Care services and building managers have to move wheelchair users up and down stairs where no lift can be fitted. The passengers can't change seats, so they travel in their own manual chairs. We need an attendant-operated tracked wheelchair stair climber for straight indoor stairs.

One attendant loads the chair, climbs, and turns on landings. Nothing may let the chair tip or roll away on a flight. If the power fails, the machine must hold, and the passenger must still be brought to a landing by hand. It must split in two for a car. Floors may be damp.

The maker builds mobility aids and has its own sheet-metal, welding and machine shops. Regular suppliers cover castings, forgings, extrusions, plastics, rubber, gears, heat treatment, coatings and electronics.

| Target | Limit |
|---|---|
| Volume | 300 a year |
| Passenger with chair | 130 kg |
| Stairs | up to 35°, step edges up to 330 mm apart |
| Speed on the stair, loaded | at least 5.5 m/min |
| Supply | 24 V on board, 340 W rated |
| Range | 450 steps of 180 mm upwards per charge |
| Parked size | 1,650 long, 850 wide, 1,050 mm high |
| Mass | 100 kg |
| Attendant's force at the handle | 250 N |
| Chair's back posts | 22 to 25 mm tube, 300 to 500 mm apart |
| Chair's wheels | all four running 430 to 610 mm apart, centre to centre; main wheels 24 inch, some transit chairs 300 mm |
| Safety | ISO 7176-28 |
| Works cost | €2,400, with at most €15,000 of tooling |

---

## What 35 degrees asks of the tracks

I size for 130 kg plus the full 100 kg allowed for the machine. The slope pulls with 230 × 9.81 × sin 35° = 1,294 N. Tracks sliding on guides (friction 0.2) add 370 N. On wheels of 57.3 mm pitch radius that makes 95 N m.

The machine climbs with its nose downstairs. The passenger's centre of gravity lies 880 mm behind the drive shaft and 679 above it. With the machine's own mass, I estimate that the plumb line meets the tracks 385 mm behind the shaft. The flat run is 935 mm long, so with edges 330 apart there is always one on each side of that line.

## Main choices

| Question | Chosen | Rejected, and why |
|---|---|---|
| Drive | one motor, one shaft for both tracks | two geared motors could steer, but double the reducers and brakes; cost decides |
| Reducer | three spur stages and a planetary | worm at about 50%: 95 N m × 1.89 rad/s / 0.5 = 359 W at the motor shaft, over the whole supply |
| Lower run | continuous acetal strip | rollers drag less, but a step edge can fall between them |
| Chair | rolls up ramps into wheel cradles | hanging it by its posts puts the whole weight on the chair's back |
| Level floor | wheels that fold | fixed wheels reaching below the tracks would lift them off the steps |
| Tilting | locking gas spring | by hand alone, 430 N m / 0.94 m = 457 N |

## A reducer inside the nose

The stages are 20:61, 17:65 and 17:69, then sun 36 and ring 78: 150 to 1. A 250 W motor gives 0.88 N m × 150 × 0.85 = 112 N m at 18 rpm, or 6.5 m/min. At the controller's 20 A limit it gives 160 N m.

The last stage is planetary because three planets share the load. The sun's 35 N m at 14.4 mm radius is 2.5 kN, or 0.8 kN a tooth. The sun turns on the drive shaft, so the reducer fits between the tracks, with the motor 135 mm behind.

Spur gears run backwards under load. A spring-applied 2 N m brake on the motor holds 300 N m at the tracks, four times the slope's 74. Its hand lever closes when let go. With it held open, a crank in the first countershaft moves the tracks 7.3 mm a turn. Should the crank slip then, the chair would run down the flight, so the controller has two reversing relays that at rest join the motor's leads: a dead controller shorts the motor. Rated at 336 W in and 250 W out, the motor has at most 86 W / (14 A)² = 0.44 ohm, and it gives 0.88 / 14 = 0.063 N m per ampere. The slope then turns it at 74 / 150 × 0.44 / 0.063² = 55 rad/s, and the tracks creep at about 21 mm/s, a fifth of their driving speed. At a turn a second the short adds about 10 N at the crank.

If one track takes all the rated-stair pull, the nearer 6004 bearing carries 1,660 × 197 / 149 = 2.2 kN, against a static rating of 5 kN. At 28 A, twice the rated current, one track could pull 3.9 kN, which uses up the cords' rating of 4 kN and puts 5.2 kN on that bearing, just over its rating. That wheel's keyway would see 24.9 kN / (2.5 × 34 mm) = 293 MPa, above the alloy's yield. So the controller is set to 20 A, for 20 / 28 × 293 = 209 MPa, 2.8 kN on the cords and 3.7 kN on the bearing, before the track's preload, which has still to be set and added; whether the 160 N m left mounts the first step has to be tested.

## Where a step edge pushes the belt up

Each track is a bought 50 mm belt with steel cords and nylon-faced teeth. The acetal strip follows its lower run and the 45° rise. Between strip and wheel nothing backs the belt, so the strip overhangs its steel channels and both ends are bevelled 7 mm high over 18 mm to lead pressed-up teeth back in.

## Ramps, cradles and forks

Each ramp is a 2 mm S355 channel, 178 mm wide inside, with its edges up as kerbs. Half the load at the middle of its 714 mm span gives 114 N m. On a section modulus of about 1,670 mm³ that is 68 MPa.

The main wheels roll past the ramps into 4 mm cradles, whose slope suits a 24-inch wheel with the back posts in the forks. The forks index from 250 to 562 mm apart. For parking, the ramps fold against the column.

## Tilting the passenger, then locking him

Upright, passenger and column ask about 430 N m. The gas spring gives 1,700 N × 142 mm = 241, leaving 201 N at the handle. It pulls towards the balance point from both sides and stays locked until a console button is held.

Latched on the stair, the passenger tries to tip forward with 212 N m, the column and its open ramps with an estimated 60, and the spring adds 121. At 160 mm that is 2.5 kN on two hooks. Each 20.5 × 6 mm shank sees about 68 MPa. The catches are undercut 10°, so load draws them shut.

## Wheels that can't be down on a flight

A foot lever swings two 100 mm wheels down and 20° past centre, where only the machine's weight holds them. The raised rear tilts the base by 1.3°, so once lifted 2.5 mm (47 × (1 − cos 18.7°)) they fold by springs. Mounting the first step does this by itself.

## Power and stop chain

Two 12 V, 12 Ah blocks feed a bought controller. The stop button, key and both latch switches sit in series and cut controller and brake together. The charger uses the battery's only socket, so the machine can't drive while charging. The control loom runs down the left column tube and the gas spring's release cable down the right. Motor and battery leads run along the base.

## Pieces and processes at 300 a year

| Family | Material | Process, and what it asks |
|---|---|---|
| Gear case | A356 | sand-cast; 5 mm walls, 1.5° draft, seats cut in one set-up. A die-casting tool could take the whole tooling budget |
| Gears, countershafts | 16MnCr5 | turned, hobbed, case-hardened, ground; room for the hob to run out |
| Drive shaft, carrier, ring gear | 42CrMo4 | turned; keyways milled or broached, ring teeth broached |
| Side plates, hooks, arms, ramps, cradles | S355 | laser-cut, ramps and cradles bent; no tools to buy |
| Column and carrier tubes | S235, S355 | sawn, welded, powder-coated |
| Battery tub, switch box, console | DC01 | laser-cut, bent |
| Drive wheels | 6061 | sawn from toothed pulley bar, bored |
| Slide strips | acetal | laser-cut, bent hot, bevelled |
| Ramp catches | EPDM | pressed |

Motor, brake, controller, tracks, gas spring, batteries, bearings and switches are bought. Most steel outside the gear unit is plated or coated against damp.

## Putting it together and taking it apart

The gear unit is closed first. The side frames bolt to it, then cross members, switch box, wheels and tracks. The column is built aside and set on its pivot raised. Hooks, gas spring, folding wheels and battery follow.

To change a track, lift off the column, take off that side's wheel arm and outer wheel flange, and slacken and draw out the idler. For a car, the battery lifts out after one thumb screw and its plug. The column, raised clear of its latch, lifts off after two keepers, the gas spring's pin, the loom plug and the release cable.

## Check against the brief

| Target | Verdict |
|---|---|
| 130 kg, 35° | drive met: 112 N m for 95; cradles and forks to be proof-loaded |
| Edges 330 apart | met on the estimated centre of gravity; to be tested |
| Speed | met, 6.5 m/min for 5.5 |
| 24 V, 340 W | met: a loaded climb takes 95 / 112 × 14 A × 24 V = 285 W, and the brake 12 W |
| 450 steps | 81 m of rise takes 22 min at 12 A, 4.4 Ah, where 12 Ah lead blocks give about 7 at that current; to be tested with aged blocks |
| Parked size | met, about 1,470 × 731 × 910 mm for 1,650 × 850 × 1,050 |
| Mass | 84 kg planned, perhaps 92 when the pieces are summed; to be weighed |
| Handle force | tilting met, 201 N; turning on a landing isn't shown with 130 kg aboard: on the estimated centre of gravity, lifting the nose takes about 214 × 9.81 × 0.05 / 0.50 = 210 N with a machine of 84 kg, but about 242 N with one of 92. It is **missed** with a light passenger: his weight lies about 50 mm behind the folding wheels and helps to lift the nose, so each 10 kg less adds 10 × 9.81 × 0.05 / 0.50 = 10 N, which makes about 259 N at 80 kg with the chair and 338 N empty. Grips that draw out 200 mm farther back would bring the empty machine to 338 × 0.50 / 0.70 = 241 N, but at 92 kg to 264 N, so they must draw out farther or the nose must lose weight; the model below doesn't have them yet. Folding wheels 20 mm farther from the nose would ask 214 × 9.81 × 0.07 / 0.48 = 306 N, so the hook stops and side bars leave room for the nearer place. A centre of gravity 10 mm nearer the nose than estimated would add 214 × 9.81 × 0.01 / 0.50 = 42 N, so the force has to be measured; with 50 mm left instead of 70, tipping backwards has to be tested |
| Back posts | met, 250 to 562 mm for 300 to 500, with a 26 mm mouth for 25 mm tube |
| Chair's wheels | 430 to 610 mm met, between kerbs 364 and 720 mm apart; 300 mm transit wheels to be tested in the cradles |
| Splits in two | it splits, but the clip and release cable make it slow, and the base without its battery still weighs an estimated 45 kg, where ISO 11228-1 starts from 25 kg for one lifter and 2 × 25 × 0.85 = 42.5 kg for two. This stays open: the base must lose weight or split again |
| Chair held on a flight | forks, cradles, two lashing straps and a belt hold chair and passenger; to be tested |
| Holds without power | met at rest, 300 N m for 74; stopping on the way down, by brake and shorted motor together, to be tested |
| Hand rescue | to be tested: one hand holds the brake open while the other cranks, about 45 turns a step; the creep after a slip to be tested too |
| ISO 7176-28 | to be tested |
| Damp floors | most steel protected, but the hook and return springs still need a coating; grip not shown: unless the lugs catch the edges, 35° asks a friction of tan 35° = 0.70. To be tried on wet steps, and the lugs' shape or rubber changed if they slip |
| Cost | not costed; one motor, bought tracks and laser-cut parts serve it. Quotes are needed against the €2,400, and for the case's pattern, ring's broach and catches' mould against the €15,000 |

Other weak spots:

- The foot lever needs about 400 N with a passenger aboard. Unless the buyer agrees to that, the 200 mm lever must grow.
- Pushed against a sill of over about 2 mm, the wheels fold and the base settles onto its tracks. The buyer has yet to name the sills; higher ones need arms that swing farther past centre.
- The bevels rest on an assumed belt stiffness, and the stair entry is untried. The stiffness has to be measured on a bought track, and the bevels recut to suit.
- Long sheet parts need their edges broken by hand before coating.

design.py (build123d, millimetres) builds the pieces and their assembly, and ends with product, the parts list, where each made piece names the folder of its shop programs. Its other words: bodies: what moves as one, the first standing still; joins: how the copies of a body hold; joints: a tree, each at 0 in the pose drawn; stops: copies that meet at the end of a range; loops: pins that close a linkage; couples: gears, screws, belts and cables; followers: pushed along until they touch; rolls: how it runs on the floor; springs: their two ends; cables: drawn only; order: each copy with the way it comes from, and how far; show: about six seconds of the product at work; along: threaded on before the wire is fixed; bends: pressed aside as the other moves; carries: the load of its use; yearly: how many are made in a year; spec: the ratings, loads, sizes and flows of such a product; drives: what moves each axis; tools: tool points with their payload; tolerances: datums, sizes and fits that matter, by piece. Part 1 of 5:

FILE: design.py
"""Tracked wheelchair stair climber with folding wheel ramps.

Base sizes are x across, y to the rear and z up from the drive shaft.
Column sizes are x across, u along the column and n out of its front, from its pivot.
"""

import functools
import math

from build123d import *


def sin(degrees):
    return math.sin(math.radians(degrees))


def cos(degrees):
    return math.cos(math.radians(degrees))


def polar(radius, degrees, centre=(0, 0)):
    return centre[0] + radius * cos(degrees), centre[1] + radius * sin(degrees)


def turned_by(point, degrees):
    return point[0] * cos(degrees) - point[1] * sin(degrees), point[0] * sin(degrees) + point[1] * cos(degrees)


# ---------------------------------------------------------------- sizes

# Metric threads, coarse but for M16: pitch, and the clearance hole
PITCH = {3: 0.5, 4: 0.7, 5: 0.8, 6: 1, 8: 1.25, 10: 1.5, 12: 1.75, 16: 1.5}
CLEAR = {3: 3.4, 4: 4.5, 5: 5.5, 6: 6.6, 8: 9, 10: 10.5, 12: 12.5}
LEAD_IN = 0.5

# Tracks
TRACK_SPAN, TRACK_W = 295, 50
TRACK_X = (TRACK_SPAN - TRACK_W) / 2
LUGS, LUG_PITCH, LUG_H, LUG_BASE, LUG_TOP, LUG_CROWN = 64, 40, 10, 24, 15, 3
TOOTH_PITCH, TOOTH_H, TOOTH_BASE, TOOTH_TOP = 20, 5, 10.15, 6.5  # inner teeth T20, DIN 7721
BAND_IN, BAND_OUT = 1.4, 4  # rubber on each side of the steel cords
WHEEL_TEETH, ROLLER_D = 18, 60
PITCH_R = WHEEL_TEETH * TOOTH_PITCH / (2 * math.pi)
ROLLER_R = ROLLER_D / 2 + BAND_OUT + LUG_H
# With 130 kg aboard on 35 degrees the plumb line meets the tracks 385 behind the drive shaft; step edges lie at most 330 apart.
CORNER_Y, CORNER_R, RISE = 935, 80, 45  # where the lower run turns up
CORNER = (CORNER_Y, CORNER_R - PITCH_R)
PIVOT = (685, 110)
AXLE_Z = PITCH_R + BAND_OUT + LUG_H - 0.2
WHEEL_W, WHEEL_SEAT = 52, 18
WHEEL_X = TRACK_X - WHEEL_W / 2
FLANGE_D, FLANGE_T, FLANGE_PCD = 118, 3, 84
IDLER_D, IDLER_RIM = 116, 4
SLEEVE_D, SLEEVE_BORE, SLEEVE_L, SLEEVE_FLANGE = 20, 12.2, 66, (38, 3)  # the flange bridges the tensioning slot

# Gearing: module, teeth of the pinion, teeth of the wheel
FIRST, SECOND, THIRD = (1, 20, 61), (1, 17, 65), (1.25, 17, 69)
PLANET_MODULE, SUN_TEETH, PLANET_TEETH, RING_TEETH = 0.8, 36, 21, 78
BACKLASH = 0.08
SECOND_Y = THIRD[0] * (THIRD[1] + THIRD[2]) / 2
FIRST_Y = SECOND_Y + SECOND[0] * (SECOND[1] + SECOND[2]) / 2
MOTOR_Y = FIRST_Y + FIRST[0] * (FIRST[1] + FIRST[2]) / 2
PLANET_R = PLANET_MODULE * (SUN_TEETH + PLANET_TEETH) / 2
PLANET_ANGLES = (0, 120, 240)
SUN_RATIO = 1 + RING_TEETH / SUN_TEETH
RATIO = SUN_RATIO * THIRD[2] / THIRD[1] * SECOND[2] / SECOND[1] * FIRST[2] / FIRST[1]
MOTOR_RPM, MOTOR_NM, EFFICIENCY = 2700, 0.88, 0.85
MOTOR_AMPS, LIMIT_AMPS = 14, 20  # rated, and the controller's limit, which spares the drive wheels' keyways
FIRST_X, FIRST_W = -35.5, 8  # left face and width of each wheel
SECOND_X, SECOND_W = -46.5, 10
THIRD_X, THIRD_W = -61.5, 14
PINION_X, PINION_W = -38.5, 17
PLANET_X, PLANET_W = 9.5, 25
# Each bush is sized to its drawn bore with a mandrel after pressing; the sun's bushes after the third wheel is on.
BUSH_FIT = 0.04  # a wrapped bush is so much larger than its seat
COUNTER_D, JOURNAL_D, COUNTER_BEARING, COUNTER_FLOAT = 12, 10, (22, 6), 0.3  # 6900
SHAFT_D, SHAFT_JOURNAL, SHAFT_THREAD, SHAFT_BEARING = 22, 20, (8, 16), (42, 12)  # 6004
SHIM_T, SHAFT_FLOAT = 0.5, 0.2  # the shims are picked at assembly to leave this float
SUN_SEAT, SUN_BORE, SUN_HALF, SUN_STEP, SUN_NECK = 34, 25, (-66.3, 33.3), -9, -5
CARRIER_X, CARRIER_D, CARRIER_RING_T, PLANET_PIN, THRUST_T = 35, 58, 4, 8, 1.5

# Gear unit
CAP_X = 71  # faces that take the end caps
COVER_T, CASE_DEPTH, CASE_FLOOR = 8, 45, 8
CASE_X = COVER_T - CAP_X
MOTOR_X = CASE_X + CASE_DEPTH
DRUM_R, CASE_R, CASE_WALL, CASE_DRAFT = 53, 47, 5, 1.5
CASE_LUG_R, CASE_LUG_H = 7.5, 14
CASE_SCREWS = [(54, 48), (106, 48), polar(48, 45, (MOTOR_Y, 0)), polar(48, -45, (MOTOR_Y, 0)), (106, -48), (54, -48), polar(54, 235)]
CASE_DOWELS = [(80, 48), (80, -48)]
TUBE_D, TUBE_SPIGOT, TUBE_PCD = 76, 48, 61
RING_D, RING_X, RING_FLANGE = 70, 8, 4
CAP_D, CAP_T, CAP_PCD, CAP_SPIGOT, CAP_BOSS, CAP_PILOT, FRAME_PCD = 92, 6, 84, 66, 70, 40, 56
MOTOR_D, MOTOR_L, MOTOR_SPIGOT, MOTOR_PCD, MOTOR_SHAFT = 80, 101, 50, 65, 9  # IEC 56 B14 face
MOTOR_SHIELD, MOTOR_SHOULDER = (74, 32), 12
BRAKE_D, BRAKE_L, BRAKE_PCD, BRAKE_LEAD = 58, 26, 48, (196, -10)
# Rescue: the brake is open while its lever is held up, and a crank in the first shaft moves the tracks 7.3 a turn, with 45 N on the stairs and about 10 more at a turn a second, as the motor is shorted
RELEASE_X, RELEASE_T, RELEASE_L, RELEASE_W, RELEASE_SWING = 19, 3, 85, 10, 25
CRANK_KEY, CRANK_SOCKET, CRANK_HOLE = 5, 7, 8

# Side frames
PLATE_X, PLATE_T = 84, 4
PLATE_OUT = PLATE_X + PLATE_T
RAIL_W, RAIL_H, RAIL_T, RAIL_Y = 65, 16, 4, (50, CORNER_Y - 6)  # the flanges end 6.4 above the land that a step's edge bears on
RAIL_X = PLATE_OUT + RAIL_W / 2
STRIP_W, STRIP_T = 48, 8
# The strip overhangs both rails. Its bevels lead in the teeth that a step's edge has pressed up beside a wheel
STRIP_FRONT, STRIP_REAR, STRIP_BEVEL_L, STRIP_BEVEL_H = 43, 115, 18, 7
STRIP_Z = -PITCH_R + BAND_IN + TOOTH_H
RAIL_TOP = STRIP_Z + STRIP_T + RAIL_T
REAR_RAIL = (6, 100)  # along the rising run
STRIP_SCREWS, REAR_STRIP_SCREWS = (90, 295, 500, 705, 910), (30, 80)
MEMBER_Y, MEMBER_W, MEMBER_T, MEMBER_TOP, MEMBER_BOLT_Z, MEMBER_BOLT_Y = (340, 535, 685), 50, 6, -48, -13, 14
BRACKET_Y, BRACKET_T, BRACKET_TOP, BRACKET_BOLTS = 302, 3, 60, [(268, MEMBER_BOLT_Z), (286, MEMBER_BOLT_Z)]
THUMB_Z = 51
TIE_D, TIE_THREAD, PIVOT_COLLAR, PIVOT_THREAD = 20, (10, 20), 28, (12, 21)
TENSION_LUG = 38  # from the idler's axle
SIDE_BAR_X, SIDE_BAR_Z, SIDE_BAR_D, SIDE_BAR_WALL, SIDE_BAR_Y = 144.5, RAIL_TOP + 9.5, 16, 1.5, (64, 774)
GUSSET_Y, GUSSET_T = (72, 430, 766), 4
MARK_Y, MARK_L, MARK_T = 470, 100, 1

# Auxiliary wheels, for level floors only
# A foot lever swings their arms down (400 N with 130 kg aboard) and 20 degrees past centre, where the machine's weight keeps them on their stops.
# Nothing else holds them down: lifted by 2.5 mm, or by a toe under the lever, they fold up on their springs, to 10 above the tracks' land.
# So they fold as the rising run mounts the first step, 220 before they would reach its riser, and on the flight only the tracks touch the steps.
AUX_SHAFT, AUX_SHAFT_D, AUX_REACH, AUX_DOWN, AUX_SWING = (829, 4), 20, 47, -110, 103
AUX_D, AUX_W, AUX_AXLE = 100, 30, 12
AUX_ARM_X, AUX_ARM_T, AUX_ARM_W, AUX_STOP_D = 156, 8, 26, 12
AUX_BOSS_D, AUX_BOSS_L, AUX_PIN_X, AUX_PIN_D = 30, 25, 145, 6
LEVER_L, LEVER_ANGLE, PEG_D, PEG_L = 200, -17, 16, 50
# Together the springs turn the arms with 3.6 N m when down and 0.8 when folded, where their weight asks 0.2; the empty machine holds them down with 9.9.
RETURN_X, RETURN_D, RETURN_WIRE, RETURN_FREE, RETURN_ANCHOR, RETURN_EAR, SPRING_POST_D = 124, 14, 1.6, 86, (696, 45), polar(34, 40), 10
AUX_SPOT = polar(AUX_REACH, AUX_DOWN, AUX_SHAFT)
# Parked, the wheels hold the rear of the tracks 20 off the floor.
TILT = math.degrees(math.asin((AUX_D / 2 - AXLE_Z) / math.hypot(*AUX_SPOT)) - math.atan2(AUX_SPOT[1], AUX_SPOT[0]))

# Latch
LATCH_REACH, LATCH_D, HOOK_L, HOOK_T, HOOK_X, HOOK_SWING = 160, 16, 65, 6, 77, 20
HOOK = (PIVOT[0] + LATCH_REACH, PIVOT[1] - HOOK_L)
HOOK_PLAY, HORN_PLAY, THROAT_PLAY = 1.8, 0.6, 1.5  # round the latch bar: to the hook's catch, the side plate's horn and the hook's throat
HOOK_UNDERCUT = 10  # degrees; the load draws the hook shut
FOOT_R, JAW_N, JAW_U = 22, 40, -70
BEAM_Y, BEAM_W, BEAM_H, BEAM_BOLTS = PIVOT[0] + 92, 40, 20, (PIVOT[0] + 110, PIVOT[0] + 124)
BEAM_Z = PIVOT[1] - FOOT_R - BEAM_H
PEDAL_Z, PEDAL_T, PEDAL_Y = -24, 8, (-62, 146)
SPRING_Y, SPRING_D, SPRING_WIRE, SPRING_FREE = HOOK[0] - 45, 16, 1.8, 50
SPRING_L = BEAM_Z - (HOOK[1] + PEDAL_Z + PEDAL_T)
HOOK_STOP_D = 10
HOOK_STOP = (HOOK[0] - 39, HOOK[1] + PEDAL_Z - HOOK_STOP_D / 2)  # between the shaft boss and the latch switch
SWITCH_HOLES, SWITCH_RISE = [(-11.1, 5.15), (11.1, -5.15)], 11  # V3 microswitch
HOOK_SWITCH = (HOOK[0] - 61, HOOK[1] + PEDAL_Z - SWITCH_RISE)
COLUMN_PRESS = 0.7  # the column's switch is pressed so much further than the hook's, and stays shut while the column hangs in the hooks
COLUMN_SWITCH = (-62, BEAM_Z + BEAM_H - SWITCH_RISE + COLUMN_PRESS)

# Gas spring
# It is shortest where the loaded column balances, and pulls toward there from both sides: 240 of the 430 N m upright, 120 of the 240 latched.
# It stays locked until the release button is held, so the pedal alone frees nothing, and the column stays upright for boarding.
GAS_NEWTONS, GAS_D, GAS_ROD_D, GAS_TRAVEL, GAS_PIN, GAS_LUG_T = 1700, 40, 14, (-12, 43), 12, 6
GAS_REACH, GAS_TIE, GAS_EYES = 182, (PIVOT[0] + 430, 215), (20, 12)
GAS_EYE = (PIVOT[0] + GAS_REACH, PIVOT[1])
GAS_L = math.dist(GAS_TIE, GAS_EYE)
TREAD_D = 32
KEEPER_T, KEEPER_SCREWS = 6, [(-30, -25), (-60, -25)]

# Battery pack and switch box
CELL = (98, 95, 151)  # 12 V 12 Ah block, on end
PACK_Y, PACK_H, PACK_T, PACK_LIP = BRACKET_Y + BRACKET_T, 160.5, 1.5, 20
PACK_GAP, FUSE_GAP = 24, 48  # in front of the blocks and behind them
PACK_L = 2 * (PACK_T + CELL[1]) + PACK_GAP + FUSE_GAP
LID_SCREW, CLINCH_HOLE, STANDOFF_D = 12, 6.4, 4.2
PACK_W = CELL[0] + 1
PACK_TOP = MEMBER_TOP + PACK_H
TOP_PAD_T = 11  # squeezed to 8 between lid and battery
SOCKET = (-8, 22)
FUSE_Z = 40
GRIP_Y, GRIP_SPAN = 425, 96
BOX_Y, BOX_SIZE = 606, (138, 164, 60)
GLAND_X, REAR_GLAND_X, POWER_Z, SIGNAL_Z = 56, -30, 19, 43
CONTROLLER, CONTROLLER_FLANGE, CONTROLLER_Y, POWER_SOCKET_X = (124, 70, 30), 4, MEMBER_Y[2] - BOX_Y, 50
BOX_BOLTS = (-56, 56)  # in the two front members, screw heads in these holes guide the battery pack
BOARD_SIZE, BOARD_T, BOARD_Y, BOARD_Z = (124, 44), 1.6, 138, 8
BOARD_HOLES = [(x, y) for x in (-57, 57) for y in (-17, 17)]
BOARD_PLUGS = {"loom": (-48, -16), "controller": (-2, -16), "brake": (42, -16), "latch": (-34, 16)}
INLET, INLET_SCREWS = (525, 10), 15

# Column
LEAN, SWING, COUPLING = 46, 46.3, 30  # swung up, it sets the open ramps on the floor
COLUMN_W, PANEL_T, PANEL_U = 136, 2, -37
POST, POST_WALL, POST_U = (20, 40), 3, (16, 927.5)
FRONT_N = 20
BACK_N = FRONT_N - PANEL_T - POST[1]
POST_X = (COLUMN_W - POST[0]) / 2
FOOT_T = 6
HANDLE_U, HANDLE_D, HANDLE_L, GRIP_D, GRIP_L, PANEL_CURL = 940, 25, 338, 32, 100, 16
CROSS_TUBE, CROSS_TUBE_D, CROSS_TUBE_WALL, TUBE_WALL = (56, BACK_N - 15), 30, 2.5, 2
LOOM_HOLES = (135, 835)
PANEL_SCREW_U = 315
CRANK, CRANK_D, CRANK_L, CRANK_R, CRANK_CLIP_U = (38, 173, -12), 14, 150, 50, 215  # stowed in the column's back
CONSOLE_U, CONSOLE_L, CONSOLE_H = 808, 116, 76
CONSOLE_T, CONSOLE_SCREWS = 1.5, (48, CONSOLE_L - 16)
# On the console's upper end, which faces the attendant: across, and from its back. The drive buttons lie under the thumbs
CONTROLS = {"up": (-48, 58), "gauge": (-16, 58), "release": (16, 58), "down": (48, 58), "key": (-44, 22), "stop": (0, 22)}
CONTROL_D = 22  # IEC 60947-5-1
UPRIGHT_STOP = tuple(p + q for p, q in zip(PIVOT, turned_by((JAW_U, -JAW_N - TIE_D / 2), LEAN + SWING)))
TIES = [UPRIGHT_STOP, HOOK, GAS_TIE]

# Headrest: y along its bar, from where the bar's front leaves the panel
# The bar runs on behind the panel and draws out until the pad's centre is 1250 above the ramps
BAR_U, BAR_LEAN, BAR_TOP, BAR_L, BAR_W, BAR_T = 732, 3.5, 176, 640, 45, 10
BAR_FEET, BAR_FOOT_T, BAR_PLAY, BAR_RIM = (-125, 42), 8, 0.3, 5
BAR_STOP, BAR_STOP_D = BAR_TOP - BAR_L + 8, 10.5
SLIDER, SLIDER_GROOVE, BAR_SCREWS = (72, 55, 15), (BAR_W + 0.4, 2), (-14, 14)
SLIDER_SCREWS = [(x, u) for x in (-29.5, 29.5) for u in (-18, 18)]
HEAD_Y, HEAD_W, HEAD_H, HEAD_FLAT, HEAD_WING, HEAD_TAPER, HEAD_T, HEAD_BEND = 83, 200, 100, 88, 33, 18, 4, 12

# Carriage and clamps
CLAMP_U, CLAMP_X = 705, 164
CARRIAGE_U, CARRIAGE_T, CARRIAGE_WING, CARRIAGE_PLAY = (-65, 24), 3, 112, 0.5
BLOCK_T, BLOCK_SCREWS = 12, (-48, -22)
BLOCK_X = COLUMN_W / 2 + CARRIAGE_PLAY
BLOCK_N = (BACK_N - CARRIAGE_PLAY, FRONT_N + CARRIAGE_PLAY)
ARM, ARM_WALL, ARM_END, ARM_STOP_D = 20, 3, 342, 5
CARRIAGE_STOP, CARRIAGE_STOP_D = 734, 8.5
CLAMP_W, CLAMP_SIDE, LOCK_BOSS, LOCK_L = 32, 25, (18, 24), 104
# The forks close from outside on back posts 250 to 560 apart; the plungers index them in a row of holes
INDEX_X, INDEX_D = range(152, 309, 12), 5.3
ARM_STOPS = (INDEX_X[0] - (CLAMP_W + ARM_STOP_D) / 2, INDEX_X[-1] + (CLAMP_W + ARM_STOP_D) / 2)
FORK_X, FORK_N, FORK_T, FORK_MOUTH, FORK_JAW, FORK_LIP, LINER_T = -27, 54, 8, 26, 10, 14, 3
FORK_GAP = FORK_MOUTH + 2 * LINER_T
BELT_W = 38
ANCHOR = (98, -22)

# Carrier
CHEEK_X, CHEEK_T, CHEEK_N = 165, 12, 52
BAR, TOP_BAR_U, HEAD_BAR_U, HEAD_BAR_H, UPRIGHT_X, UPRIGHT_TOP = 25, 247, 355, 50, 79, 382
HEAD_BOLT_X, SPACER_D, SPACER_WALL, TAPPING_PILOT = 32, 14, 2.5, 3.3
TOP_BAR_N = FRONT_N + 2.5 + BAR / 2  # the straps' loops pass behind it
REAR_BAR, REAR_BAR_SIDE = (116, BACK_N - 10), 20
CROSS_ROD, CROSS_ROD_D, CROSS_ROD_THREAD = (3, 38), 14, (8, 15)
HINGE = (-125, 95)
CATCH_U, CATCH_X, CATCH_W, CATCH_R, BUFFER = (-36, 74), 172, 14, 18, (-20, 88)

# Ramps: u and n from the hinge
HINGE_D, HINGE_WASHER, ROD_D, STAY_PIN, STAY_ROD_U, STAY_ROD_END = 16, 1, 14, 12, 185, 274
RAMP_X, RAMP_W, RAMP_H, RAMP_T, RAMP_U, OPEN = 180, 182, 38, 2, (-38, 726), 90
RAMP_N = -HINGE_D / 2
HINGE_BOSS_D, HINGE_BOSS_L, HINGE_EYE = 25, 20, 20
HINGE_BOSS_X = RAMP_X - HINGE_WASHER - 0.2 - HINGE_BOSS_L
CLEAT = (15, 6)
CROSSBAR_L, CROSSBAR_WALL, CROSSBAR_SCREWS, RIVET_NUT_D = 724, 3, (205, 271, 337), 9
FLAP_PIVOT = (RAMP_U[1] - 10, RAMP_N - 14)
FLAP_L, FLAP_POSE, FLAP_DOWN, FLAP_UP, FLAP_SLOT, FLAP_WASHER = 255, 20, 2, 60, 24, 1.6
FLAP_W = RAMP_W - 2 * (RAMP_T + FLAP_WASHER)
FLAP_ROD, FLAP_ROD_D, FLAP_ROD_L = (38, 17), 6, 86
FLAP_FOOT = (30, 24, 20)
LINK_T, LINK_W, SHORT_LINK, LONG_LINK = 5, 24, 110, 164
LONG_X = CHEEK_X - 0.5 - LINK_T
SHORT_X = LONG_X - 0.4 - LINK_T
KNEE_D, KNEE_STOP, KNEE_STOP_D = 10, polar(30, 174), 6

# Wheel cradles: they carry on from the open ramps' deck, and their slope meets a 24 inch wheel when the back posts lie in the forks
CHAIR_WHEEL_R, CRADLE_T, CRADLE_SLOPE, CRADLE_L, CRADLE_GAP = 300, 4, 30, 95, 2
CRADLE_U, CRADLE_FRONT = HINGE[0] - RAMP_N + RAMP_T, HINGE[1] + RAMP_U[0] - CRADLE_GAP
CRADLE_BEND = FORK_N - CHAIR_WHEEL_R * sin(CRADLE_SLOPE / 2) / cos(CRADLE_SLOPE / 2)
CRADLE_X, CRADLE_ROOT = (CHEEK_X + CHEEK_T, RAMP_X + RAMP_W - 5), 36
RIDER, RIDER_KG = (545, 255), 130  # the centre of gravity of chair and passenger


# ---------------------------------------------------------------- layout


def belt_runs(slope_length):
    """The cord line as (length, start, heading, radius) runs; a straight has no radius."""
    idler = polar(slope_length, RISE, polar(CORNER_R - PITCH_R, RISE - 90, CORNER))
    wheels = [((0, 0), PITCH_R), (CORNER, CORNER_R), (idler, PITCH_R), (PIVOT, -ROLLER_R)]
    pairs = list(zip(wheels, wheels[1:] + wheels[:1]))
    headings = [math.degrees(math.atan2(b[1] - a[1], b[0] - a[0]) - math.asin((rb - ra) / math.dist(a, b))) for (a, ra), (b, rb) in pairs]
    runs = []
    for ((a, ra), (b, rb)), heading, after in zip(pairs, headings, headings[1:] + headings[:1]):
        start, end = polar(ra, heading - 90, a), polar(rb, heading - 90, b)
        wrap = (after - heading) * math.copysign(1, rb) % 360
        runs += [(math.dist(start, end), start, heading, None), (abs(rb) * math.radians(wrap), end, heading, rb)]
    return idler, runs


def taut_belt():
    """The idler is drawn along its slot until the track is taut."""
    short, long = 100, 250
    while long - short > 1e-7:
        middle = (short + long) / 2
        short, long = (middle, long) if sum(run[0] for run in belt_runs(middle)[1]) < LUGS * LUG_PITCH else (short, middle)
    return belt_runs(short)


IDLER, BELT = taut_belt()


def on_belt(s, out):
    """The point s along the cord line and `out` outside it."""
    s %= LUGS * LUG_PITCH
    for length, start, heading, radius in BELT:
        if s <= length + 1e-4:
            if radius is None:
                return polar(out, heading - 90, polar(s, heading, start))
            return polar(radius + out, heading - 90 + math.degrees(s / radius), polar(radius, heading + 90, start))
        s -= length


def knee(opened):
    """The stay's rod and knee with the ramps opened so far, and the angles of its short and long link."""
    rod = tuple(p + q for p, q in zip(HINGE, turned_by((STAY_ROD_U, RAMP_N + ROD_D / 2), opened)))
    span = math.dist(CROSS_ROD, rod)
    short = math.degrees(math.atan2(rod[1] - CROSS_ROD[1], rod[0] - CROSS_ROD[0]) + math.acos((SHORT_LINK**2 + span**2 - LONG_LINK**2) / (2 * SHORT_LINK * span)))
    joint = polar(SHORT_LINK, short, CROSS_ROD)
    return rod, joint, short, math.degrees(math.atan2(joint[1] - rod[1], joint[0] - rod[0]))


STAY_ROD, KNEE, SHORT_ANGLE, LONG_ANGLE = knee(0)
KNEE_OPEN = knee(OPEN)[3] - knee(OPEN)[2]


def meshing(angle, teeth, mate_teeth):
    """The angle of the next gear to the rear, whose gap then takes this gear's tooth."""
    return 180 - 180 / mate_teeth - angle * teeth / mate_teeth


SECOND_ANGLE = meshing(0, THIRD[2], THIRD[1])
FIRST_ANGLE = meshing(SECOND_ANGLE, SECOND[2], SECOND[1])
MOTOR_ANGLE = meshing(FIRST_ANGLE, FIRST[2], FIRST[1])

BASE = Pos(0, 0, AXLE_Z) * Rot(TILT, 0, 0)
SLOPE = BASE * Pos(0, *CORNER) * Rot(RISE, 0, 0) * Pos(0, 0, -CORNER[1])
AUX = BASE * Pos(0, *AUX_SHAFT)
COLUMN = BASE * Pos(0, *PIVOT) * Rot(LEAN, 0, 0)
CONSOLE = COLUMN * Pos(0, CONSOLE_U, BACK_N - CONSOLE_H)
STEM = COLUMN * Pos(0, BAR_U, FRONT_N) * Rot(BAR_LEAN, 0, 0)
HEADREST = STEM * Pos(0, HEAD_Y, SLIDER[2] - SLIDER_GROOVE[1])
CARRIAGE = COLUMN * Pos(0, CLAMP_U, 0)
RAMP = COLUMN * Pos(0, *HINGE)
FLAP = RAMP * Pos(0, *FLAP_PIVOT) * Rot(-FLAP_POSE, 0, 0)
BOX = BASE * Pos(0, BOX_Y, MEMBER_TOP)
GAS = BASE * Pos(0, *GAS_TIE) * Rot(90 + math.degrees(math.atan2(GAS_TIE[1] - GAS_EYE[1], GAS_TIE[0] - GAS_EYE[0])), 0, 0)
RAMP_MID = RAMP_X + RAMP_W / 2

# Which way a piece's own z axis points
RIGHT, LEFT = Location(Plane.YZ), Rot(0, 180, 0) * Location(Plane.YZ)
UP, DOWN, REAR, FORE = Location(), Rot(180, 0, 0), Rot(-90, 0, 0), Rot(90, 0, 0)


def at(frame, x=0, y=0, z=0, way=UP, turn=0):
    return frame * Pos(x, y, z) * way * Rot(0, 0, turn)


def outward(frame, x, *spots, turn=0):
    """Places on the left, then on the right, that point away from the middle."""
    return [at(frame, side * x, y, z, way, side * turn) for side, way in ((-1, LEFT), (1, RIGHT)) for y, z in spots]


def inward(frame, x, *spots):
    return [at(frame, side * x, y, z, way) for side, way in ((-1, RIGHT), (1, LEFT)) for y, z in spots]


def plates(frame, x, thickness, y=0, z=0, turn=0):
    """A flat piece on each side, its inner face at x."""
    return [at(frame, start, y, z, RIGHT, turn) for start in (-x - thickness, x)]


def paired(frame, x, *spots, way=UP, turn=0):
    return [at(frame, side * x, y, z, way, turn) for side in (-1, 1) for y, z in spots]


def bolt_circle(diameter, count, start=0, centre=(0, 0)):
    return [polar(diameter / 2, start + k * 360 / count, centre) for k in range(count)]


CAP_SCREWS = bolt_circle(CAP_PCD, 6, 30)
FRAME_SCREWS = bolt_circle(FRAME_PCD, 4, 45)
TUBE_SCREWS = bolt_circle(TUBE_PCD, 6, 30)
MOTOR_SCREWS = bolt_circle(MOTOR_PCD, 4, 45, (MOTOR_Y, 0))
FLANGE_SCREWS = bolt_circle(FLANGE_PCD, 4, 45)
MEMBER_BOLTS = [(y + side * MEMBER_BOLT_Y, MEMBER_BOLT_Z) for y in MEMBER_Y for side in (-1, 1)]
BEAM_SCREWS = [(y, BEAM_Z + BEAM_H / 2) for y in BEAM_BOLTS]
HOOK_SWITCH_SCREWS = [(HOOK_SWITCH[0] + a, HOOK_SWITCH[1] + b) for a, b in SWITCH_HOLES]
COLUMN_SWITCH_SCREWS = [(COLUMN_SWITCH[0] - a, COLUMN_SWITCH[1] + b) for a, b in SWITCH_HOLES]
INLET_HOLES = [(INLET[0] + side * INLET_SCREWS, INLET[1]) for side in (-1, 1)]


# ---------------------------------------------------------------- features

ON = (Align.CENTER, Align.CENTER, Align.MIN)
UNDER = (Align.CENTER, Align.CENTER, Align.MAX)
CORNERED = (Align.MIN, Align.MIN, Align.MIN)
piece = functools.cache


def outline(*corners):
    """A face through corners (x, y) or (x, y, fillet radius)."""
    edges, ends = [], []
    for before, corner, after in zip(corners[-1:] + corners[:-1], corners, corners[1:] + corners[:1]):
        tip, radius = Vector(corner[:2]), corner[2] if len(corner) > 2 else 0
        back, on = (Vector(before[:2]) - tip).normalized(), (Vector(after[:2]) - tip).normalized()
        half = back.get_angle(on) / 2
        ends.append((tip + back * (radius * cos(half) / sin(half)), tip + (back + on).normalized() * (radius / sin(half) - radius), tip + on * (radius * cos(half) / sin(half)), radius))
    for (start, middle, end, radius), following in zip(ends, ends[1:] + ends[:1]):
        if radius:
            edges.append(Edge.make_three_point_arc(start, middle, end))
        if (following[0] - end).length > 1e-6:
            edges.append(Edge.make_line(end, following[0]))
    face = Face(Wire(edges))
    return face if face.normal_at().Z > 0 else -face


def folded(path, thickness, radius):
    """The section of a bent sheet that lies to the left of the path, with that inner radius."""
    ways = [(Vector(b) - Vector(a)).normalized() for a, b in zip(path, path[1:])]
    near, far = [], []
    for point, a, b in zip(path, ways[:1] + ways, ways + ways[-1:]):
        bend, mitre = a.cross(b).Z, (a + b) / (1 + a.dot(b))
        radii = (0, 0) if abs(bend) < 1e-9 else (radius + thickness, radius) if bend > 0 else (radius, radius + thickness)
        near.append((*point, radii[0]))
        far.append((point[0] - mitre.Y * thickness, point[1] + mitre.X * thickness, radii[1]))
    return outline(*near, *far[::-1])


def half_section(outside, inside=None, edge=LEAD_IN):
    """Half the section of a turned piece. Each list is z, diameter, z, diameter ... z; outer corners are chamfered."""
    def side(steps):
        return [(steps[k] / 2, steps[k + end]) for k in range(1, len(steps), 2) for end in (-1, 1)]

    ring = side(outside) + side(inside or [outside[0], 0, outside[-1]])[::-1]
    corners = []
    for a, b, c in zip(ring[-1:] + ring[:-1], ring, ring[1:] + ring[:1]):
        back, on = Vector(a) - Vector(b), Vector(c) - Vector(b)
        if edge and b[0] > 0 and on.cross(back).Z > 0 and min(back.length, on.length) >= 2.5 * edge:
            corners += [tuple(Vector(b) + way.normalized() * edge)[:2] for way in (back, on)]
        else:
            corners.append(b)
    return Plane.XZ * outline(*corners)


def gear_outline(module, teeth, thinner=BACKLASH / 2, addendum=1, dedendum=1.25):
    """Involute teeth of 20 degrees, one of them on +x."""
    pitch = module * teeth / 2
    base, tip, root = pitch * cos(20), pitch + addendum * module, pitch - dedendum * module

    def half_angle(radius):
        roll = math.acos(min(base / radius, 1))
        return math.degrees((math.pi * module / 2 - thinner) / (2 * pitch) + math.tan(math.radians(20)) - math.radians(20) - math.tan(roll) + roll)

    foot, edges = max(base, root), []
    radii = (foot, (foot + tip) / 2, tip)
    for k in range(teeth):
        middle = k * 360 / teeth
        for side in (-1, 1):
            edges.append(Edge.make_three_point_arc(*(polar(r, middle + side * half_angle(r)) for r in radii)))
            if foot > root:
                edges.append(Edge.make_line(*(polar(r, middle + side * half_angle(foot)) for r in (root, foot))))
        edges.append(Edge.make_three_point_arc(*(polar(tip, middle + side * half_angle(tip)) for side in (-1, 0, 1))))
        edges.append(Edge.make_line(polar(root, middle + half_angle(foot)), polar(root, middle + 360 / teeth - half_angle(foot))))
    face = Face(Wire(edges))
    return face if face.normal_at().Z > 0 else -face


def drilled(diameter, depth):
    """A hole down from each of the current locations."""
    Cylinder(diameter / 2, depth, align=UNDER, mode=Mode.SUBTRACT)


def tapped(size, depth):
    """A blind thread down from each of the current locations, with the core drill's run-out under it."""
    drilled(size, depth)
    drilled(round(size - PITCH[size], 1), depth + 2 * PITCH[size])


def countersunk(size, depth):
    """A clearance hole with the seat of an ISO 10642 head."""
    drilled(CLEAR[size], depth)
    Cone(CLEAR[size] / 2, 1.12 * size + 0.15, 1.12 * size + 0.15 - CLEAR[size] / 2, align=UNDER, mode=Mode.SUBTRACT)


def lead_in(diameter):
    """A chamfer on the mouth of a hole, down from each of the current locations."""
    Cone(diameter / 2, diameter / 2 + LEAD_IN, LEAD_IN, align=UNDER, mode=Mode.SUBTRACT)


def holes(diameter, *spots):
    """Round holes in the current sketch."""
    with Locations(*spots):
        Circle(diameter / 2, mode=Mode.SUBTRACT)


def hexagon(across, start, height, mode=Mode.ADD):
    with BuildSketch(Plane.XY.offset(start)) as sketch:
        RegularPolygon(across / 2, 6, major_radius=False)
    extrude(sketch.sketch, height, mode=mode)


def hub_keyway(bore, width, depth, length):
    """DIN 6885, on +x."""
    Box(bore / 2 + depth, width, length, align=(Align.MIN, Align.CENTER, Align.MIN), mode=Mode.SUBTRACT)


def shaft_keyway(diameter, width, depth, middle, length):
    """DIN 6885, on +x."""
    with BuildSketch(Plane.YZ.offset(diameter / 2 - depth)) as slot:
        with Locations((0, middle)):
            SlotOverall(length, width, rotation=90)
    extrude(slot.sketch, depth, mode=Mode.SUBTRACT)


def box_section(width, height, wall):
    with BuildSketch() as section:
        RectangleRounded(width, height, 1.5 * wall)
        RectangleRounded(width - 2 * wall, height - 2 * wall, 0.5 * wall, mode=Mode.SUBTRACT)
    return section.sketch


def ribbon(stations, across, thickness=1.5):
    """Webbing through stations (x, u, n, width), its width along `across`."""
    across = Vector(across)
    points = [Vector(station[:3]) for station in stations]
    normals = [(b - a).cross(across).normalized() for a, b in zip(points, points[1:])]
    sections = []
    for point, station, a, b in zip(points, stations, normals[:1] + normals, normals + normals[-1:]):
        thick, wide = (a + b) * (thickness / 2 / (1 + a.dot(b))), across * (station[3] / 2)
        corners = [point - wide - thick, point + wide - thick, point + wide + thick, point - wide + thick]
        sections.append([Edge.make_line(start, end) for start, end in zip(corners, corners[1:] + corners[:1])])
    skin = [Face.make_surface_from_curves(*edges) for pair in zip(sections, sections[1:]) for edges in zip(*pair)]
    return Solid(Shell([*skin, Face(Wire(sections[0])), Face(Wire(sections[-1]))]))


# ---------------------------------------------------------------- gear unit: packed with grease, its joint faces sealed with compound


def case_outline(inset, lugs=False):
    with BuildSketch() as sketch:
        with Locations((MOTOR_Y / 2 + 10, 0)):
            SlotCenterToCenter(MOTOR_Y - 20, 2 * (CASE_R - inset))
        Circle(DRUM_R - inset)
        if lugs:
            with Locations(*CASE_DOWELS):
                SlotCenterToCenter(CASE_SCREWS[1][0] - CASE_SCREWS[0][0], 2 * (CASE_LUG_R - inset))
            with Locations(*CASE_SCREWS[2:4], CASE_SCREWS[6]):
                Circle(CASE_LUG_R - inset)
    return sketch.face()


def drafted_case(inset, z0, z1, lugs=False):
    """The case's outline from z0 to z1, narrowing away from the open face."""
    return Solid.make_loft([(Pos(0, 0, z) * case_outline(inset + z * sin(CASE_DRAFT), lugs)).outer_wire() for z in (z0, z1)], ruled=True)


CASE_STOCK, CASE_THREAD, CASE_DOWEL_DEPTH, BEARING_RELIEF = 2, 10, 8, 17
CASE_POCKET = CASE_WALL + 2.4


def case_cavity(start):
    """What the sand core leaves free."""
    core = drafted_case(CASE_WALL, start, CASE_DEPTH - CASE_FLOOR - CASE_STOCK)
    return core.fillet(2.5, core.edges().group_by(Axis.Z)[-1])


@piece
def make_gear_case():
    floor = CASE_DEPTH - CASE_FLOOR
    with BuildPart() as case:
        add(drafted_case(0, 0, CASE_DEPTH))
        add(drafted_case(0.2, 0, CASE_LUG_H, lugs=True))
        add(case_cavity(-CASE_STOCK), mode=Mode.SUBTRACT)
        extrude(case_outline(CASE_POCKET), floor, mode=Mode.SUBTRACT)
        with Locations((0, 0, CASE_DEPTH)):
            drilled(TUBE_SPIGOT, CASE_FLOOR)
        with Locations((MOTOR_Y, 0, CASE_DEPTH)):
            drilled(MOTOR_SPIGOT, CASE_FLOOR)
        with Locations(*(Pos(y, 0, floor) * DOWN for y in (SECOND_Y, FIRST_Y))):
            drilled(*COUNTER_BEARING)
            lead_in(COUNTER_BEARING[0])
            drilled(BEARING_RELIEF, COUNTER_BEARING[1] + 0.5)
        with Locations(*(Pos(*spot, floor) * DOWN for spot in TUBE_SCREWS + MOTOR_SCREWS)):
            countersunk(5, CASE_FLOOR)
        with Locations(*(Pos(*spot) * DOWN for spot in CASE_SCREWS)):
            tapped(5, CASE_THREAD)
        with Locations(*(Pos(*spot) * DOWN for spot in CASE_DOWELS)):
            drilled(4, CASE_DOWEL_DEPTH)
            lead_in(4)
    return case.part


@piece
def make_gear_cover():
    with BuildPart() as cover:
        with BuildSketch():
            add(case_outline(0, lugs=True))
            offset(amount=4)
            offset(amount=-4)
            holes(CAP_SPIGOT, (0, 0))
            holes(CLEAR[5], *CASE_SCREWS)
            holes(4, *CAP_SCREWS, *CASE_DOWELS)
            holes(CRANK_HOLE, (FIRST_Y, 0))
        extrude(amount=COVER_T)
        with Locations((SECOND_Y, 0, COVER_T), (FIRST_Y, 0, COVER_T)):
            drilled(*COUNTER_BEARING)
            lead_in(COUNTER_BEARING[0])
            drilled(BEARING_RELIEF, COUNTER_BEARING[1] + 0.5)
        with Locations(*((*spot, COVER_T) for spot in CASE_DOWELS)):
            lead_in(4)
    return cover.part


TUBE_L = CAP_X - RING_FLANGE - MOTOR_X


@piece
def make_reducer_tube():
    with BuildPart() as tube:
        revolve(half_section([-4, TUBE_SPIGOT - 0.05, 0, TUBE_D, TUBE_L - 8, CAP_D, TUBE_L], [-4, 41, 16, RING_D, TUBE_L]), Axis.Z)
        with Locations(*(Pos(*spot) * DOWN for spot in TUBE_SCREWS)):
            tapped(5, 10)
        with Locations(*((*spot, TUBE_L) for spot in CAP_SCREWS)):
            drilled(4, 8)
    return tube.part


RING_L, RING_FACE = CAP_X - RING_X, 28


def ring_teeth():
    return gear_outline(PLANET_MODULE, RING_TEETH, -BACKLASH, addendum=1.25, dedendum=0.9)


@piece
def make_ring_gear():
    with BuildPart() as ring:
        revolve(half_section([0, RING_D - 0.05, RING_L - RING_FLANGE, CAP_D, RING_L], [0, 56, RING_FACE, CAP_SPIGOT, RING_L]), Axis.Z)
        extrude(ring_teeth(), RING_FACE, mode=Mode.SUBTRACT)
        with Locations(*((*spot, RING_L) for spot in CAP_SCREWS)):
            drilled(CLEAR[4], RING_FLANGE)
    return ring.part


CAP_L, CAP_IN = PLATE_X - CAP_X, 3
SHOULDER_X = CAP_X - CAP_IN


@piece
def make_end_cap():
    seat = SHAFT_BEARING[1] + SHIM_T + SHAFT_FLOAT / 2 - CAP_IN
    with BuildPart() as cap:
        revolve(half_section([-CAP_IN, CAP_SPIGOT - 0.05, 0, CAP_D, CAP_T, CAP_BOSS, CAP_L, CAP_PILOT - 0.1, CAP_L + PLATE_T],
                             [-CAP_IN, SHAFT_BEARING[0], seat, 35, seat + 0.5, 30, seat + 6, 23, CAP_L + PLATE_T]), Axis.Z)
        with Locations(*((*spot, CAP_T) for spot in CAP_SCREWS)):
            drilled(CLEAR[4], CAP_T)
        with Locations(*((*spot, CAP_L) for spot in FRAME_SCREWS)):
            tapped(6, 10)
    return cap.part


SHAFT_HALF = WHEEL_X + WHEEL_W + FLANGE_T + 0.3  # the end washers clamp on the shaft and leave each keyed wheel 0.3 of float
SHAFT_FITS = (SHAFT_JOURNAL + 0.01, SHAFT_D - 0.06, SHAFT_D + 0.03)  # in the bearings, the sun's bushes and the carrier
SHAFT_KEY, SHAFT_KEYWAY = (6, 2.8), (6, 3.5)  # width, and depth in the hub and in the shaft
SHAFT_KEYS = [(WHEEL_SEAT, -TRACK_X, 40), (SHAFT_D, (CARRIER_X + SHOULDER_X) / 2, 28), (WHEEL_SEAT, TRACK_X, 40)]  # seat, middle, length


@piece
def make_drive_shaft():
    journal, body, carrier = SHAFT_FITS
    with BuildPart() as shaft:
        revolve(half_section([-SHAFT_HALF, WHEEL_SEAT - 0.03, -WHEEL_X, journal, THRUST_T - SHOULDER_X, body, CARRIER_X, carrier,
                              SHOULDER_X, journal, WHEEL_X, WHEEL_SEAT - 0.03, SHAFT_HALF], edge=0.35), Axis.Z)
        for seat, middle, length in SHAFT_KEYS:
            shaft_keyway(seat, *SHAFT_KEYWAY, middle, length)
        with Locations(Pos(0, 0, SHAFT_HALF), Pos(0, 0, -SHAFT_HALF) * DOWN):
            tapped(*SHAFT_THREAD)
    return shaft.part


CARRIER_L = SHOULDER_X - CARRIER_X
PIN_SEAT = PLANET_PIN - 0.02
PLANET_SPOTS = [polar(PLANET_R, angle) for angle in PLANET_ANGLES]


@piece
def make_planet_carrier():
    with BuildPart() as carrier:
        revolve(half_section([0, CARRIER_D, 10, 35, CARRIER_L - 1, 26.5, CARRIER_L], [0, SHAFT_D, CARRIER_L]), Axis.Z)
        hub_keyway(SHAFT_D, *SHAFT_KEY, CARRIER_L)
        with Locations(*((*spot, 10) for spot in PLANET_SPOTS)):
            drilled(PIN_SEAT, 10)
    return carrier.part


@piece
def make_carrier_ring():
    with BuildPart() as ring:
        with BuildSketch():
            Circle(CARRIER_D / 2 + 0.5)
            holes(32, (0, 0))
            holes(PIN_SEAT, *PLANET_SPOTS)
        extrude(amount=CARRIER_RING_T)
    return ring.part


def spur_wheel(module, teeth, width, bore, key=None):
    with BuildPart() as wheel:
        extrude(gear_outline(module, teeth), width)
        revolve(half_section([0, module * (teeth + 4), width], [0, bore, width], edge=0.3), Axis.Z, mode=Mode.INTERSECT)
        if key:
            hub_keyway(bore, *key, width)
    return wheel.part


MOTOR_KEY, COUNTER_KEY, SUN_KEY = (3, 1.4), (4, 1.8), (6, 2)  # width, depth in the hub
COUNTER_KEYWAY, SUN_KEYWAY = (8, 4, 2.5), (14, 6, 2.2)  # length, width, depth in the shaft
COUNTER_FIT, JOURNAL_FIT, SUN_FIT = COUNTER_D + 0.03, JOURNAL_D + 0.01, SUN_SEAT + 0.03
PINION_BORE = MOTOR_SHAFT + 0.04  # keyed, and screwed against the shaft's shoulder


@piece
def make_planet():
    return spur_wheel(PLANET_MODULE, PLANET_TEETH, PLANET_W, PLANET_PIN + 2)


@piece
def make_motor_pinion():
    return spur_wheel(FIRST[0], FIRST[1], PINION_W, PINION_BORE, MOTOR_KEY)


@piece
def make_first_wheel():
    return spur_wheel(FIRST[0], FIRST[2], FIRST_W, COUNTER_D, COUNTER_KEY)


@piece
def make_second_wheel():
    return spur_wheel(SECOND[0], SECOND[2], SECOND_W, COUNTER_D, COUNTER_KEY)


@piece
def make_third_wheel():
    return spur_wheel(THIRD[0], THIRD[2], THIRD_W, SUN_SEAT, SUN_KEY)


FLOOR_X = MOTOR_X - CASE_FLOOR
COUNTER_X = FLOOR_X - COUNTER_FLOAT
FIRST_PINION, SECOND_PINION = (SECOND_X - 0.5, FIRST_X), (THIRD_X - 0.2, SECOND_X)


def countershaft(stage, pinion, key_middle):
    journal, width = JOURNAL_FIT, COUNTER_BEARING[1]
    with BuildPart() as shaft:
        revolve(half_section([CASE_X - width, journal, CASE_X, COUNTER_FIT, COUNTER_X, journal, COUNTER_X + width], edge=0.3), Axis.Z)
        extrude(Pos(0, 0, pinion[0]) * gear_outline(stage[0], stage[1]), pinion[1] - pinion[0])
        shaft_keyway(COUNTER_D + 0.04, *COUNTER_KEYWAY[1:], key_middle, COUNTER_KEYWAY[0])
    return shaft.part


FIRST_KEY_X, SECOND_KEY_X, SUN_KEY_X = FIRST_X + 5, SECOND_X + 5, THIRD_X + 6
SOCKET_X = CASE_X - COUNTER_BEARING[1]


@piece
def make_first_shaft():
    with BuildPart() as shaft:
        add(countershaft(SECOND, FIRST_PINION, FIRST_KEY_X))
        with Locations(Pos(0, 0, SOCKET_X) * DOWN):
            drilled(CRANK_KEY, CRANK_SOCKET + 2)
        hexagon(CRANK_KEY + 0.05, SOCKET_X, CRANK_SOCKET, Mode.SUBTRACT)
    return shaft.part


@piece
def make_second_shaft():
    return countershaft(THIRD, SECOND_PINION, SECOND_KEY_X)


SUN_FACE = (PLANET_X - 0.5, SUN_HALF[1])


@piece
def make_sun():
    with BuildPart() as sun:
        revolve(half_section([SUN_HALF[0], SUN_FIT, THIRD_X + THIRD_W, 38, SUN_NECK, 26.4, SUN_HALF[1]],
                             [SUN_HALF[0], SUN_BORE, SUN_STEP, SHAFT_D + 0.4, SUN_HALF[1]], edge=0.3), Axis.Z)
        with BuildSketch(Plane.XY.offset(SUN_FACE[0])):
            add(gear_outline(PLANET_MODULE, SUN_TEETH))
            holes(SHAFT_D + 2, (0, 0))
        extrude(amount=SUN_FACE[1] - SUN_FACE[0])
        shaft_keyway(SUN_SEAT + 0.04, *SUN_KEYWAY[1:], SUN_KEY_X, SUN_KEYWAY[0])
    return sun.part


@piece
def make_thrust_washer():
    with BuildPart() as washer:
        revolve(half_section([0, 26.5, THRUST_T], [0, SHAFT_D + 0.2, THRUST_T], edge=0), Axis.Z)
    return washer.part


@piece
def make_shoulder_washer():
    # Gives the left bearing's inner ring its shoulder, and takes the sun's thrust.
    return turned_piece([0, 26.5, THRUST_T], [0, SHAFT_JOURNAL + 0.2, THRUST_T], edge=0)


# ---------------------------------------------------------------- tracks and wheels


def toothed_loop(count, land, tip, base, top, crown=0):
    """One face of the track: `count` teeth that rise from `land` to `tip` off the cord line, their tops rounded by `crown`."""
    pitch, edges = LUGS * LUG_PITCH / count, []
    for k in range(count):
        s = k * pitch
        foot, left, right, start = on_belt(s - base / 2, land), on_belt(s - top / 2, tip - crown), on_belt(s + top / 2, tip - crown), on_belt(s + base / 2, land)
        edges += [Edge.make_line(foot, left), Edge.make_three_point_arc(left, on_belt(s, tip), right) if crown else Edge.make_line(left, right), Edge.make_line(right, start)]
        middle, end = on_belt(s + pitch / 2, land), on_belt(s + pitch - base / 2, land)
        bowed = math.dist(middle, ((start[0] + end[0]) / 2, (start[1] + end[1]) / 2)) > 0.02
        edges.append(Edge.make_three_point_arc(start, middle, end) if bowed else Edge.make_line(start, end))
    return Face(Wire(edges))


@piece
def make_track():
    with BuildPart() as track:
        extrude(toothed_loop(LUGS, BAND_OUT, BAND_OUT + LUG_H, LUG_BASE, LUG_TOP, LUG_CROWN), TRACK_W, dir=(0, 0, 1))
        extrude(toothed_loop(LUGS * LUG_PITCH // TOOTH_PITCH, -BAND_IN, -BAND_IN - TOOTH_H, TOOTH_BASE, TOOTH_TOP), TRACK_W, dir=(0, 0, 1), mode=Mode.SUBTRACT)
    return track.part


def drive_wheel_section():
    # Stock T20 pulley bar
    rim, root = PITCH_R - BAND_IN, PITCH_R - BAND_IN - TOOTH_H - 0.6
    gap = outline((root, -TOOTH_TOP / 2 - 0.2, 1), (rim + 1, -TOOTH_BASE / 2 - 1), (rim + 1, TOOTH_BASE / 2 + 1), (root, TOOTH_TOP / 2 + 0.2, 1))
    with BuildSketch() as section:
        Circle(rim)
        with PolarLocations(0, WHEEL_TEETH, start_angle=180 / WHEEL_TEETH):
            add(gap, mode=Mode.SUBTRACT)
    return section.sketch


@piece
def make_drive_wheel():
    with BuildPart() as wheel:
        extrude(drive_wheel_section(), WHEEL_W)
        revolve(half_section([0, 2 * PITCH_R + 10, WHEEL_W], [0, WHEEL_SEAT, WHEEL_W], edge=0.3), Axis.Z, mode=Mode.INTERSECT)
        hub_keyway(WHEEL_SEAT, *SHAFT_KEY, WHEEL_W)
        with Locations(*((*spot, WHEEL_W) for spot in bolt_circle(64, 4))):
            drilled(25, WHEEL_W)
        with Locations(*(Pos(*spot, z) * way for spot in FLANGE_SCREWS for z, way in ((0, DOWN), (WHEEL_W, UP)))):
            tapped(5, 11)
    return wheel.part


@piece
def make_wheel_flange():
    with BuildPart() as flange:
        with BuildSketch():
            Circle(FLANGE_D / 2)
            holes(24, (0, 0))
            holes(CLEAR[5], *FLANGE_SCREWS)
        extrude(amount=FLANGE_T)
    return flange.part


HUB_X, HUB_L = PLATE_OUT + SLEEVE_FLANGE[1] + 0.5, SLEEVE_L - SLEEVE_FLANGE[1] - 1
TREAD = WHEEL_X - HUB_X
IDLER_HOLES = bolt_circle(64, 6)


@piece
def make_idler():
    with BuildPart() as idler:
        revolve(half_section([0, 32, TREAD - IDLER_RIM, IDLER_D, TREAD, 2 * (PITCH_R - BAND_IN - TOOTH_H), TREAD + WHEEL_W, IDLER_D, TREAD + WHEEL_W + IDLER_RIM, 32, HUB_L],
                             [0, SLEEVE_D + 2, HUB_L]), Axis.Z)
        with Locations(*((*spot, HUB_L) for spot in IDLER_HOLES)):
            drilled(25, HUB_L)
    return idler.part

def turned_piece(outside, inside=None, edge=LEAD_IN):
    with BuildPart() as part:
        revolve(half_section(outside, inside, edge), Axis.Z)
    return part.part


@piece
def make_roller():
    return turned_piece([0, 30, TREAD + 2, ROLLER_D, TREAD + WHEEL_W - 2, 30, HUB_L], [0, SLEEVE_D + 0.2, HUB_L])


@piece
def make_axle_sleeve():
    return turned_piece([0, *SLEEVE_FLANGE, SLEEVE_D - 0.06, SLEEVE_L], [0, SLEEVE_BORE, SLEEVE_L])


# ---------------------------------------------------------------- frame


def from_idler(along, aside=0):
    return polar(aside, RISE + 90, polar(along, RISE, IDLER))


@piece
def make_side_plate():
    pivot, bottom, deck, horn = PIVOT[0], RAIL_TOP - RAIL_H, PIVOT[1] - 12, HOOK[0] + LATCH_D / 2 + HORN_PLAY
    tail = [(*polar(18, RISE + side * 90, polar(18, RISE, GAS_TIE)), 17.9) for side in (-1, 1)]
    with BuildPart() as plate:
        with BuildSketch():
            add(outline((-44, -44, 43.9), (25, -44, 30), (60, bottom, 30), (CORNER_Y + 32, bottom, 70), (*from_idler(-40, bottom), 20), (*from_idler(TENSION_LUG + 14, -20), 20),
                        *tail, (horn + 50, deck, 30), (horn + 30, deck, 4), (horn + 22, deck + 24, 6), (horn + 4, deck + 24, 3),
                        (horn, deck + 17, 6), (horn, deck, 3), (pivot - 28, deck, 20), (pivot - 190, 12, 40), (215, 2, 30), (178, 44, 30), (-44, 44, 43.9)))
            with Locations(PIVOT):
                Circle(24)
            add(outline((pivot - 113, -4, 6), (pivot - 5, -4, 8), (pivot - 5, 62, 8), (pivot - 27, 66, 8)), mode=Mode.SUBTRACT)
            with Locations((pivot + 44, 8)):
                RectangleRounded(50, 24, 8, mode=Mode.SUBTRACT)
            add(outline((horn + 28, -15, 10), (CORNER_Y, -15, 20), (CORNER_Y + 80, 65, 8), (horn + 28, 65, 10)), mode=Mode.SUBTRACT)
            with Locations(((FIRST_Y + MOTOR_Y) / 2, 0)):
                SlotCenterToCenter(MOTOR_Y - FIRST_Y, CRANK_D + 2, mode=Mode.SUBTRACT)
            with Locations(IDLER):
                SlotCenterToCenter(16, CLEAR[12], rotation=RISE, mode=Mode.SUBTRACT)
            holes(CAP_PILOT + 0.2, (0, 0))
            holes(BRAKE_D + 4, (MOTOR_Y, 0))
            holes(AUX_BOSS_D + 0.3, AUX_SHAFT)
            holes(AUX_STOP_D + 0.3, (AUX_SHAFT[0] + AUX_STOP[0], AUX_SHAFT[1] + AUX_STOP[1]))
            holes(SPRING_POST_D + 0.3, RETURN_ANCHOR)
            holes(CLEAR[12], PIVOT)
            holes(CLEAR[10], *TIES)
            holes(CLEAR[6], *FRAME_SCREWS, *MEMBER_BOLTS, *BRACKET_BOLTS, *BEAM_SCREWS)
            holes(HOOK_STOP_D + 0.2, HOOK_STOP)
            holes(9, BRAKE_LEAD)
            holes(4, *INLET_HOLES)
            holes(3, *HOOK_SWITCH_SCREWS)
        extrude(amount=PLATE_T)
    return plate.part


def channel(width, height, thickness, start, end, top=0):
    """A channel along y whose web lies under z = top and whose flanges hang down."""
    section = folded([(width / 2, top - height), (width / 2, top), (-width / 2, top), (-width / 2, top - height)], thickness, thickness)
    extrude(Plane.XZ.offset(-start) * section, end - start, dir=(0, 1, 0))


def guide_rail(span, screws):
    with BuildPart() as rail:
        channel(RAIL_W, RAIL_H, RAIL_T, *span)
        with Locations(*((0, y, 0) for y in screws)):
            drilled(4, RAIL_T)
    return rail.part


@piece
def make_rail():
    return guide_rail(RAIL_Y, STRIP_SCREWS)


@piece
def make_rear_rail():
    return guide_rail(REAR_RAIL, REAR_STRIP_SCREWS)


STRIP_R = CORNER[1] - STRIP_Z
